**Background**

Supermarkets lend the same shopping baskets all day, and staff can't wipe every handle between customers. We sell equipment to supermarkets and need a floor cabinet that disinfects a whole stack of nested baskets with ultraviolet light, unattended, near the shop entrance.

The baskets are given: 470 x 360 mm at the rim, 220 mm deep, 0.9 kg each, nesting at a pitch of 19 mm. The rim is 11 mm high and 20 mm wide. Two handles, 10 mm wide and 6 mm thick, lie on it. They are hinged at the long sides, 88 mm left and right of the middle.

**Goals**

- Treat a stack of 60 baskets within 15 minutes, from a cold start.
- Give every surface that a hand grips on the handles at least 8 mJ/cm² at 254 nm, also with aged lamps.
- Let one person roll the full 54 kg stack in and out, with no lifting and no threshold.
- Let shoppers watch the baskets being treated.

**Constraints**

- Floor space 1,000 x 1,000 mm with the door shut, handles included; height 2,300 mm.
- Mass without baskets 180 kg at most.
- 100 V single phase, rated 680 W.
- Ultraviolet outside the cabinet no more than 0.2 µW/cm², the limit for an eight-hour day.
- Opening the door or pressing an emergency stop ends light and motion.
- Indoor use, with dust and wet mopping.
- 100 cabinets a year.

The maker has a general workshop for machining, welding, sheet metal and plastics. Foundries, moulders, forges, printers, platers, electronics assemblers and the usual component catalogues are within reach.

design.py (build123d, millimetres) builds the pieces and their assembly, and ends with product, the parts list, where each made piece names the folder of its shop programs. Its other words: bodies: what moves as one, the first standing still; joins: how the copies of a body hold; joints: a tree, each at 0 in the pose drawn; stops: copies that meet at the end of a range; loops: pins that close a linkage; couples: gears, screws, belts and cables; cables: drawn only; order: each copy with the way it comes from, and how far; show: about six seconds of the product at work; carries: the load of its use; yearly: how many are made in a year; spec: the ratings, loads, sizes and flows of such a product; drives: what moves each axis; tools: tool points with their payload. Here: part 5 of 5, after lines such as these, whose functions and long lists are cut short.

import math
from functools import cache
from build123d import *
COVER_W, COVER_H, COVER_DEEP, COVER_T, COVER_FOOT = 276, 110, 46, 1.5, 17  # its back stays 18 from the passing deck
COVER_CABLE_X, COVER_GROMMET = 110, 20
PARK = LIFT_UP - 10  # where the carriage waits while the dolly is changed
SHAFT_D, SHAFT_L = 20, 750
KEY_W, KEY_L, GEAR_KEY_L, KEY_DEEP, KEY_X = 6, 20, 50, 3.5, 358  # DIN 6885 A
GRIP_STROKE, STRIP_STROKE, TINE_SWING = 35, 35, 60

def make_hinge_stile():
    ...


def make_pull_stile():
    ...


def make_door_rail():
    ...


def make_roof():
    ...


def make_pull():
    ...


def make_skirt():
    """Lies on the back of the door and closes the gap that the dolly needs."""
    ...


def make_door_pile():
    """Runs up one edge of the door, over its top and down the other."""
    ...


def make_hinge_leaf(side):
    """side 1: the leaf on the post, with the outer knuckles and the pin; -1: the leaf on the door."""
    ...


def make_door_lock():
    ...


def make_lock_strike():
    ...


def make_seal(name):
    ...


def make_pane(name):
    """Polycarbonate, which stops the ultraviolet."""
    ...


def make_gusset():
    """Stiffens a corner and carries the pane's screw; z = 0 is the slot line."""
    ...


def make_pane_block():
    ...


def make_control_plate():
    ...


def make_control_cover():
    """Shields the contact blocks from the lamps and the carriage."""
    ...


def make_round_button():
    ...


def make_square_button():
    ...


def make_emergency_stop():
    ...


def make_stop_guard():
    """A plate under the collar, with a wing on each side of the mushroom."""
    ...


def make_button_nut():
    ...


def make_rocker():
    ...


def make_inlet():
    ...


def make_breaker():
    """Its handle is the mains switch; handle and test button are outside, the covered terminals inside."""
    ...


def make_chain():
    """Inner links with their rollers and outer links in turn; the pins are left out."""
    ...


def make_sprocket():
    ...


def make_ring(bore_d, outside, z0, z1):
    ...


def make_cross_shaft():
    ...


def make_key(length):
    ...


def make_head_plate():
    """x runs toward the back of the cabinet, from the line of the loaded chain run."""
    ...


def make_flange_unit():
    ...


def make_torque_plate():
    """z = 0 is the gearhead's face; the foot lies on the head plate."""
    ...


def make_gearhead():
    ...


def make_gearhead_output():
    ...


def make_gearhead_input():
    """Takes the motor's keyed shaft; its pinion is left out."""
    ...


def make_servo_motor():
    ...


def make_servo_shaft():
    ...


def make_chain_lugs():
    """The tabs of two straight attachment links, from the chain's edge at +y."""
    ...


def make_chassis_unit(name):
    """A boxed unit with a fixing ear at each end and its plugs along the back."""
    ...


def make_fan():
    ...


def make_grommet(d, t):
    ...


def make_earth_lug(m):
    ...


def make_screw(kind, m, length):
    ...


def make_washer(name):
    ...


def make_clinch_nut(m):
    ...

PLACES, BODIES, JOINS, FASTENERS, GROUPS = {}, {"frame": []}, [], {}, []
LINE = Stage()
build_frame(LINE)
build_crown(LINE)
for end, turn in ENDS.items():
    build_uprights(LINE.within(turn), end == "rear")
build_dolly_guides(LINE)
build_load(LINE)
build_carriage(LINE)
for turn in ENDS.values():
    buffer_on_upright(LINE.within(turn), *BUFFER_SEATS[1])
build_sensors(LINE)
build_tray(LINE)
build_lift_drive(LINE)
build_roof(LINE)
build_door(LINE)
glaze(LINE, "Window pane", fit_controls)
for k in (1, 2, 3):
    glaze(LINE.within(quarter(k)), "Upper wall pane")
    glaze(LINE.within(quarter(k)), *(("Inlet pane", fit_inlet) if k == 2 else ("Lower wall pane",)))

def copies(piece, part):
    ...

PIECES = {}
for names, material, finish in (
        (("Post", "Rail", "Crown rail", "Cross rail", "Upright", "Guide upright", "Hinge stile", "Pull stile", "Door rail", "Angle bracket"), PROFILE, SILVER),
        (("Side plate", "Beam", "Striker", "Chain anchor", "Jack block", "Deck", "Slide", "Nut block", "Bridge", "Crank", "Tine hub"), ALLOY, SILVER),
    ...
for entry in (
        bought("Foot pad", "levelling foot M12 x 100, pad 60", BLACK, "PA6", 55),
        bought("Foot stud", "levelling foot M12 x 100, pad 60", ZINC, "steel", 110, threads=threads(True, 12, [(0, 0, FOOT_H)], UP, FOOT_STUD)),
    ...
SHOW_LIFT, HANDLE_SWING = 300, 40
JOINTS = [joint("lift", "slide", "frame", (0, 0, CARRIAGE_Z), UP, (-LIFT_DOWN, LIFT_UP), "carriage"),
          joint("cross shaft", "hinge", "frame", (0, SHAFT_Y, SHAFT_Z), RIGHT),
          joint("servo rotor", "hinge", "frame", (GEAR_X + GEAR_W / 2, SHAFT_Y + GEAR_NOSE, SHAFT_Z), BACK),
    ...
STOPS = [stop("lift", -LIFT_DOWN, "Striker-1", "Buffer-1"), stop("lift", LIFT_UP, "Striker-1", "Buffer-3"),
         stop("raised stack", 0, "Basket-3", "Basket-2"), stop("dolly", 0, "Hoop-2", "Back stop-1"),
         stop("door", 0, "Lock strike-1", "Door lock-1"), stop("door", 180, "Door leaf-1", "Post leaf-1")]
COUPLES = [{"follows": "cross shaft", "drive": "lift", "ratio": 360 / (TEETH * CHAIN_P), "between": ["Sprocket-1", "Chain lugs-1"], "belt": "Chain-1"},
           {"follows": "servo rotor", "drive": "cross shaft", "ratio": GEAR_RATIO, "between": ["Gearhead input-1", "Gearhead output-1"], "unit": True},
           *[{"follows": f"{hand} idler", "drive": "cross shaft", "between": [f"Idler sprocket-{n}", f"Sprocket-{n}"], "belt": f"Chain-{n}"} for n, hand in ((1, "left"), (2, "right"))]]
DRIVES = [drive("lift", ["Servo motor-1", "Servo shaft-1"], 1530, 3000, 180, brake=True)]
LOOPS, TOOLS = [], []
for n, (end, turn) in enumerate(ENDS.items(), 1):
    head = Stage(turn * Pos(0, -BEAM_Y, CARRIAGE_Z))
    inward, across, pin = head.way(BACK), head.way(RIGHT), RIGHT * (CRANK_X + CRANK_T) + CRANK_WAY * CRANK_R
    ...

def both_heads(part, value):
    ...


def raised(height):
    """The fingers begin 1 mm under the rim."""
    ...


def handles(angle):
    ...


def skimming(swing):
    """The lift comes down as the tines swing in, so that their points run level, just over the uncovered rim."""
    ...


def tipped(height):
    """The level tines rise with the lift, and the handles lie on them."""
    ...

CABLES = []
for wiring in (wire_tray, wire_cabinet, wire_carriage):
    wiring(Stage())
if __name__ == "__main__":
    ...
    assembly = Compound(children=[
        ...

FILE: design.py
        *copies("Servo drive", make_chassis_unit("Servo drive")),  # Servo drive
        *copies("Ballast", make_chassis_unit("Ballast")),  # Ballast
        *copies("Mains filter", make_chassis_unit("Mains filter")),  # Mains filter
        *copies("Lock washer M6", make_ring(6.4, 11, 0, 0.5)),  # Lock washer M6
        *copies("Earth lug M6", make_earth_lug(6)),  # Earth lug M6
        *copies("Cross shaft", make_cross_shaft()),  # Cross shaft
        *copies("Long key", make_key(GEAR_KEY_L)),  # Long key
        *copies("Gearhead", make_gearhead()),  # Gearhead
        *copies("Gearhead output", make_gearhead_output()),  # Gearhead output
        *copies("Gearhead input", make_gearhead_input()),  # Gearhead input
        *copies("Torque plate", make_torque_plate()),  # Torque plate
        *copies("Head plate", make_head_plate()),  # Head plate
        *copies("Flange unit", make_flange_unit()),  # Flange unit
        *copies("Flange unit inner ring", make_ring(SHAFT_D, 28.2, 2.3, 33.3)),  # Flange unit inner ring
        *copies("Washer M10", make_washer("Washer M10")),  # Washer M10
        *copies("Key", make_key(KEY_L)),  # Key
        *copies("Sprocket", make_sprocket()),  # Sprocket
        *copies("Washer M8", make_washer("Washer M8")),  # Washer M8
        *copies("Washer M6", make_washer("Washer M6")),  # Washer M6
        *copies("Servo motor", make_servo_motor()),  # Servo motor
        *copies("Servo shaft", make_servo_shaft()),  # Servo shaft
        *copies("Chain", make_chain()),  # Chain
        *copies("Chain lugs", make_chain_lugs()),  # Chain lugs
        *copies("Roof", make_roof()),  # Roof
        *copies("Fan", make_fan()),  # Fan
        *copies("Door lock", make_door_lock()),  # Door lock
        *copies("Hinge stile", make_hinge_stile()),  # Hinge stile
        *copies("Door rail", make_door_rail()),  # Door rail
        *copies("Pull stile", make_pull_stile()),  # Pull stile
        *copies("Door pile", make_door_pile()),  # Door pile
        *copies("Pull", make_pull()),  # Pull
        *copies("Gusset", make_gusset()),  # Gusset
        *copies("Clinch nut M5", make_clinch_nut(5)),  # Clinch nut M5
        *copies("Pane block", make_pane_block()),  # Pane block
        *copies("Lower door pane", make_pane("Lower door pane")),  # Lower door pane
        *copies("Lower door seal", make_seal("Lower door pane")),  # Lower door seal
        *copies("Upper door pane", make_pane("Upper door pane")),  # Upper door pane
        *copies("Upper door seal", make_seal("Upper door pane")),  # Upper door seal
        *copies("Skirt", make_skirt()),  # Skirt
        *copies("Lock strike", make_lock_strike()),  # Lock strike
        *copies("Door leaf", make_hinge_leaf(-1)),  # Door leaf
        *copies("Post leaf", make_hinge_leaf(1)),  # Post leaf
        *copies("Window pane", make_pane("Window pane")),  # Window pane
        *copies("Window seal", make_seal("Window pane")),  # Window seal
        *copies("Control plate", make_control_plate()),  # Control plate
        *copies("Reset button", make_square_button()),  # Reset button
        *copies("Start button", make_round_button()),  # Start button
        *copies("Pause button", make_round_button()),  # Pause button
        *copies("Stop guard", make_stop_guard()),  # Stop guard
        *copies("Emergency stop", make_emergency_stop()),  # Emergency stop
        *copies("Button nut", make_button_nut()),  # Button nut
        *copies("Power switch", make_rocker()),  # Power switch
        *copies("Control cover", make_control_cover()),  # Control cover
        *copies("Clinch nut M3", make_clinch_nut(3)),  # Clinch nut M3
        *copies("Cover grommet", make_grommet(COVER_GROMMET, COVER_T)),  # Cover grommet
        *copies("Upper wall pane", make_pane("Upper wall pane")),  # Upper wall pane
        *copies("Upper wall seal", make_seal("Upper wall pane")),  # Upper wall seal
        *copies("Lower wall pane", make_pane("Lower wall pane")),  # Lower wall pane
        *copies("Lower wall seal", make_seal("Lower wall pane")),  # Lower wall seal
        *copies("Inlet pane", make_pane("Inlet pane")),  # Inlet pane
        *copies("Mains inlet", make_inlet()),  # Mains inlet
        *copies("Leakage breaker", make_breaker()),  # Leakage breaker
        *copies("Button screw M3x5", make_screw("Button screw", 3, 5)),  # Button screw M3x5
        *copies("Button screw M3x6", make_screw("Button screw", 3, 6)),  # Button screw M3x6
        *copies("Button screw M3x8", make_screw("Button screw", 3, 8)),  # Button screw M3x8
        *copies("Button screw M3x10", make_screw("Button screw", 3, 10)),  # Button screw M3x10
        *copies("Button screw M3x12", make_screw("Button screw", 3, 12)),  # Button screw M3x12
        *copies("Button screw M4x6", make_screw("Button screw", 4, 6)),  # Button screw M4x6
        *copies("Button screw M4x8", make_screw("Button screw", 4, 8)),  # Button screw M4x8
        *copies("Button screw M4x10", make_screw("Button screw", 4, 10)),  # Button screw M4x10
        *copies("Button screw M5x8", make_screw("Button screw", 5, 8)),  # Button screw M5x8
        *copies("Button screw M5x10", make_screw("Button screw", 5, 10)),  # Button screw M5x10
        *copies("Button screw M5x12", make_screw("Button screw", 5, 12)),  # Button screw M5x12
        *copies("Button screw M6x8", make_screw("Button screw", 6, 8)),  # Button screw M6x8
        *copies("Button screw M6x10", make_screw("Button screw", 6, 10)),  # Button screw M6x10
        *copies("Button screw M6x12", make_screw("Button screw", 6, 12)),  # Button screw M6x12
        *copies("Button screw M6x14", make_screw("Button screw", 6, 14)),  # Button screw M6x14
        *copies("Button screw M6x16", make_screw("Button screw", 6, 16)),  # Button screw M6x16
        *copies("Button screw M8x20", make_screw("Button screw", 8, 20)),  # Button screw M8x20
        *copies("Cap screw M2.5x60", make_screw("Cap screw", 2.5, 60)),  # Cap screw M2.5x60
        *copies("Cap screw M3x8", make_screw("Cap screw", 3, 8)),  # Cap screw M3x8
        *copies("Cap screw M3x12", make_screw("Cap screw", 3, 12)),  # Cap screw M3x12
        *copies("Cap screw M3x16", make_screw("Cap screw", 3, 16)),  # Cap screw M3x16
        *copies("Cap screw M4x10", make_screw("Cap screw", 4, 10)),  # Cap screw M4x10
        *copies("Cap screw M4x12", make_screw("Cap screw", 4, 12)),  # Cap screw M4x12
        *copies("Cap screw M4x35", make_screw("Cap screw", 4, 35)),  # Cap screw M4x35
        *copies("Cap screw M5x10", make_screw("Cap screw", 5, 10)),  # Cap screw M5x10
        *copies("Cap screw M5x16", make_screw("Cap screw", 5, 16)),  # Cap screw M5x16
        *copies("Cap screw M5x20", make_screw("Cap screw", 5, 20)),  # Cap screw M5x20
        *copies("Cap screw M5x30", make_screw("Cap screw", 5, 30)),  # Cap screw M5x30
        *copies("Cap screw M5x45", make_screw("Cap screw", 5, 45)),  # Cap screw M5x45
        *copies("Cap screw M6x16", make_screw("Cap screw", 6, 16)),  # Cap screw M6x16
        *copies("Cap screw M6x20", make_screw("Cap screw", 6, 20)),  # Cap screw M6x20
        *copies("Cap screw M6x30", make_screw("Cap screw", 6, 30)),  # Cap screw M6x30
        *copies("Cap screw M6x40", make_screw("Cap screw", 6, 40)),  # Cap screw M6x40
        *copies("Cap screw M6x45", make_screw("Cap screw", 6, 45)),  # Cap screw M6x45
        *copies("Cap screw M6x50", make_screw("Cap screw", 6, 50)),  # Cap screw M6x50
        *copies("Cap screw M8x16", make_screw("Cap screw", 8, 16)),  # Cap screw M8x16
        *copies("Cap screw M8x25", make_screw("Cap screw", 8, 25)),  # Cap screw M8x25
        *copies("Flat screw M5x10", make_screw("Flat screw", 5, 10)),  # Flat screw M5x10
        *copies("Flat screw M5x12", make_screw("Flat screw", 5, 12)),  # Flat screw M5x12
        *copies("Hex bolt M6x110", make_screw("Hex bolt", 6, 110)),  # Hex bolt M6x110
        *copies("Hex bolt M8x40", make_screw("Hex bolt", 8, 40)),  # Hex bolt M8x40
        *copies("Hex bolt M10x25", make_screw("Hex bolt", 10, 25)),  # Hex bolt M10x25
        *copies("Set screw M4x6", make_screw("Set screw", 4, 6)),  # Set screw M4x6
        *copies("Set screw M4x10", make_screw("Set screw", 4, 10)),  # Set screw M4x10
        *copies("Set screw M5x4", make_screw("Set screw", 5, 4)),  # Set screw M5x4
        *copies("Set screw M6x12", make_screw("Set screw", 6, 12)),  # Set screw M6x12
    ])

product = {
    "name": "Ultraviolet shopping basket sanitiser",
    "yearly": 100,
    "pieces": PIECES | FASTENERS,
    "bodies": BODIES,
    "joins": JOINS,
    "joints": JOINTS,
    "stops": STOPS,
    "loops": LOOPS,
    "couples": COUPLES,
    "drives": DRIVES,
    "tools": TOOLS,
    "carries": [{"on": [f"Finger-{n}" for n in range(1, 5)], "newtons": 530}],
    "cables": CABLES,
    "order": LINE.steps,
    "show": [{"light": True, "seconds": 0.2},
             {"move": both_heads("gripper", GRIP_STROKE), "seconds": 0.4},
             {"move": raised(STRIP_STROKE + 2) | both_heads("stripper", STRIP_STROKE), "seconds": 0.3},
             {"move": raised(SHOW_LIFT) | both_heads("stripper", 0), "seconds": 0.8},
             {"move": skimming(30), "seconds": 0.2},
             {"move": skimming(45) | handles(5), "seconds": 0.15},
             {"move": skimming(TINE_SWING) | handles(5), "seconds": 0.15},
             {"move": tipped(SHOW_LIFT - 22), "seconds": 0.2},
             {"move": tipped(SHOW_LIFT), "seconds": 0.2},
             {"light": True, "seconds": 0.5},
             {"move": both_heads("crank", 0) | handles(0), "seconds": 0.4},
             {"move": raised(0), "seconds": 0.7},
             {"move": both_heads("gripper", 0), "seconds": 0.3},
             {"move": {"lift": PARK}, "seconds": 1.3},
             {"light": False, "seconds": 0.1},
             {"move": {"door": 120}, "seconds": 0.6},
             {"move": {"dolly": 600}, "seconds": 0.7}],
    # The mass is an estimate, without the dolly and without baskets.
    "spec": {"grams": 150000, "volts": 100, "watts": 680},
}
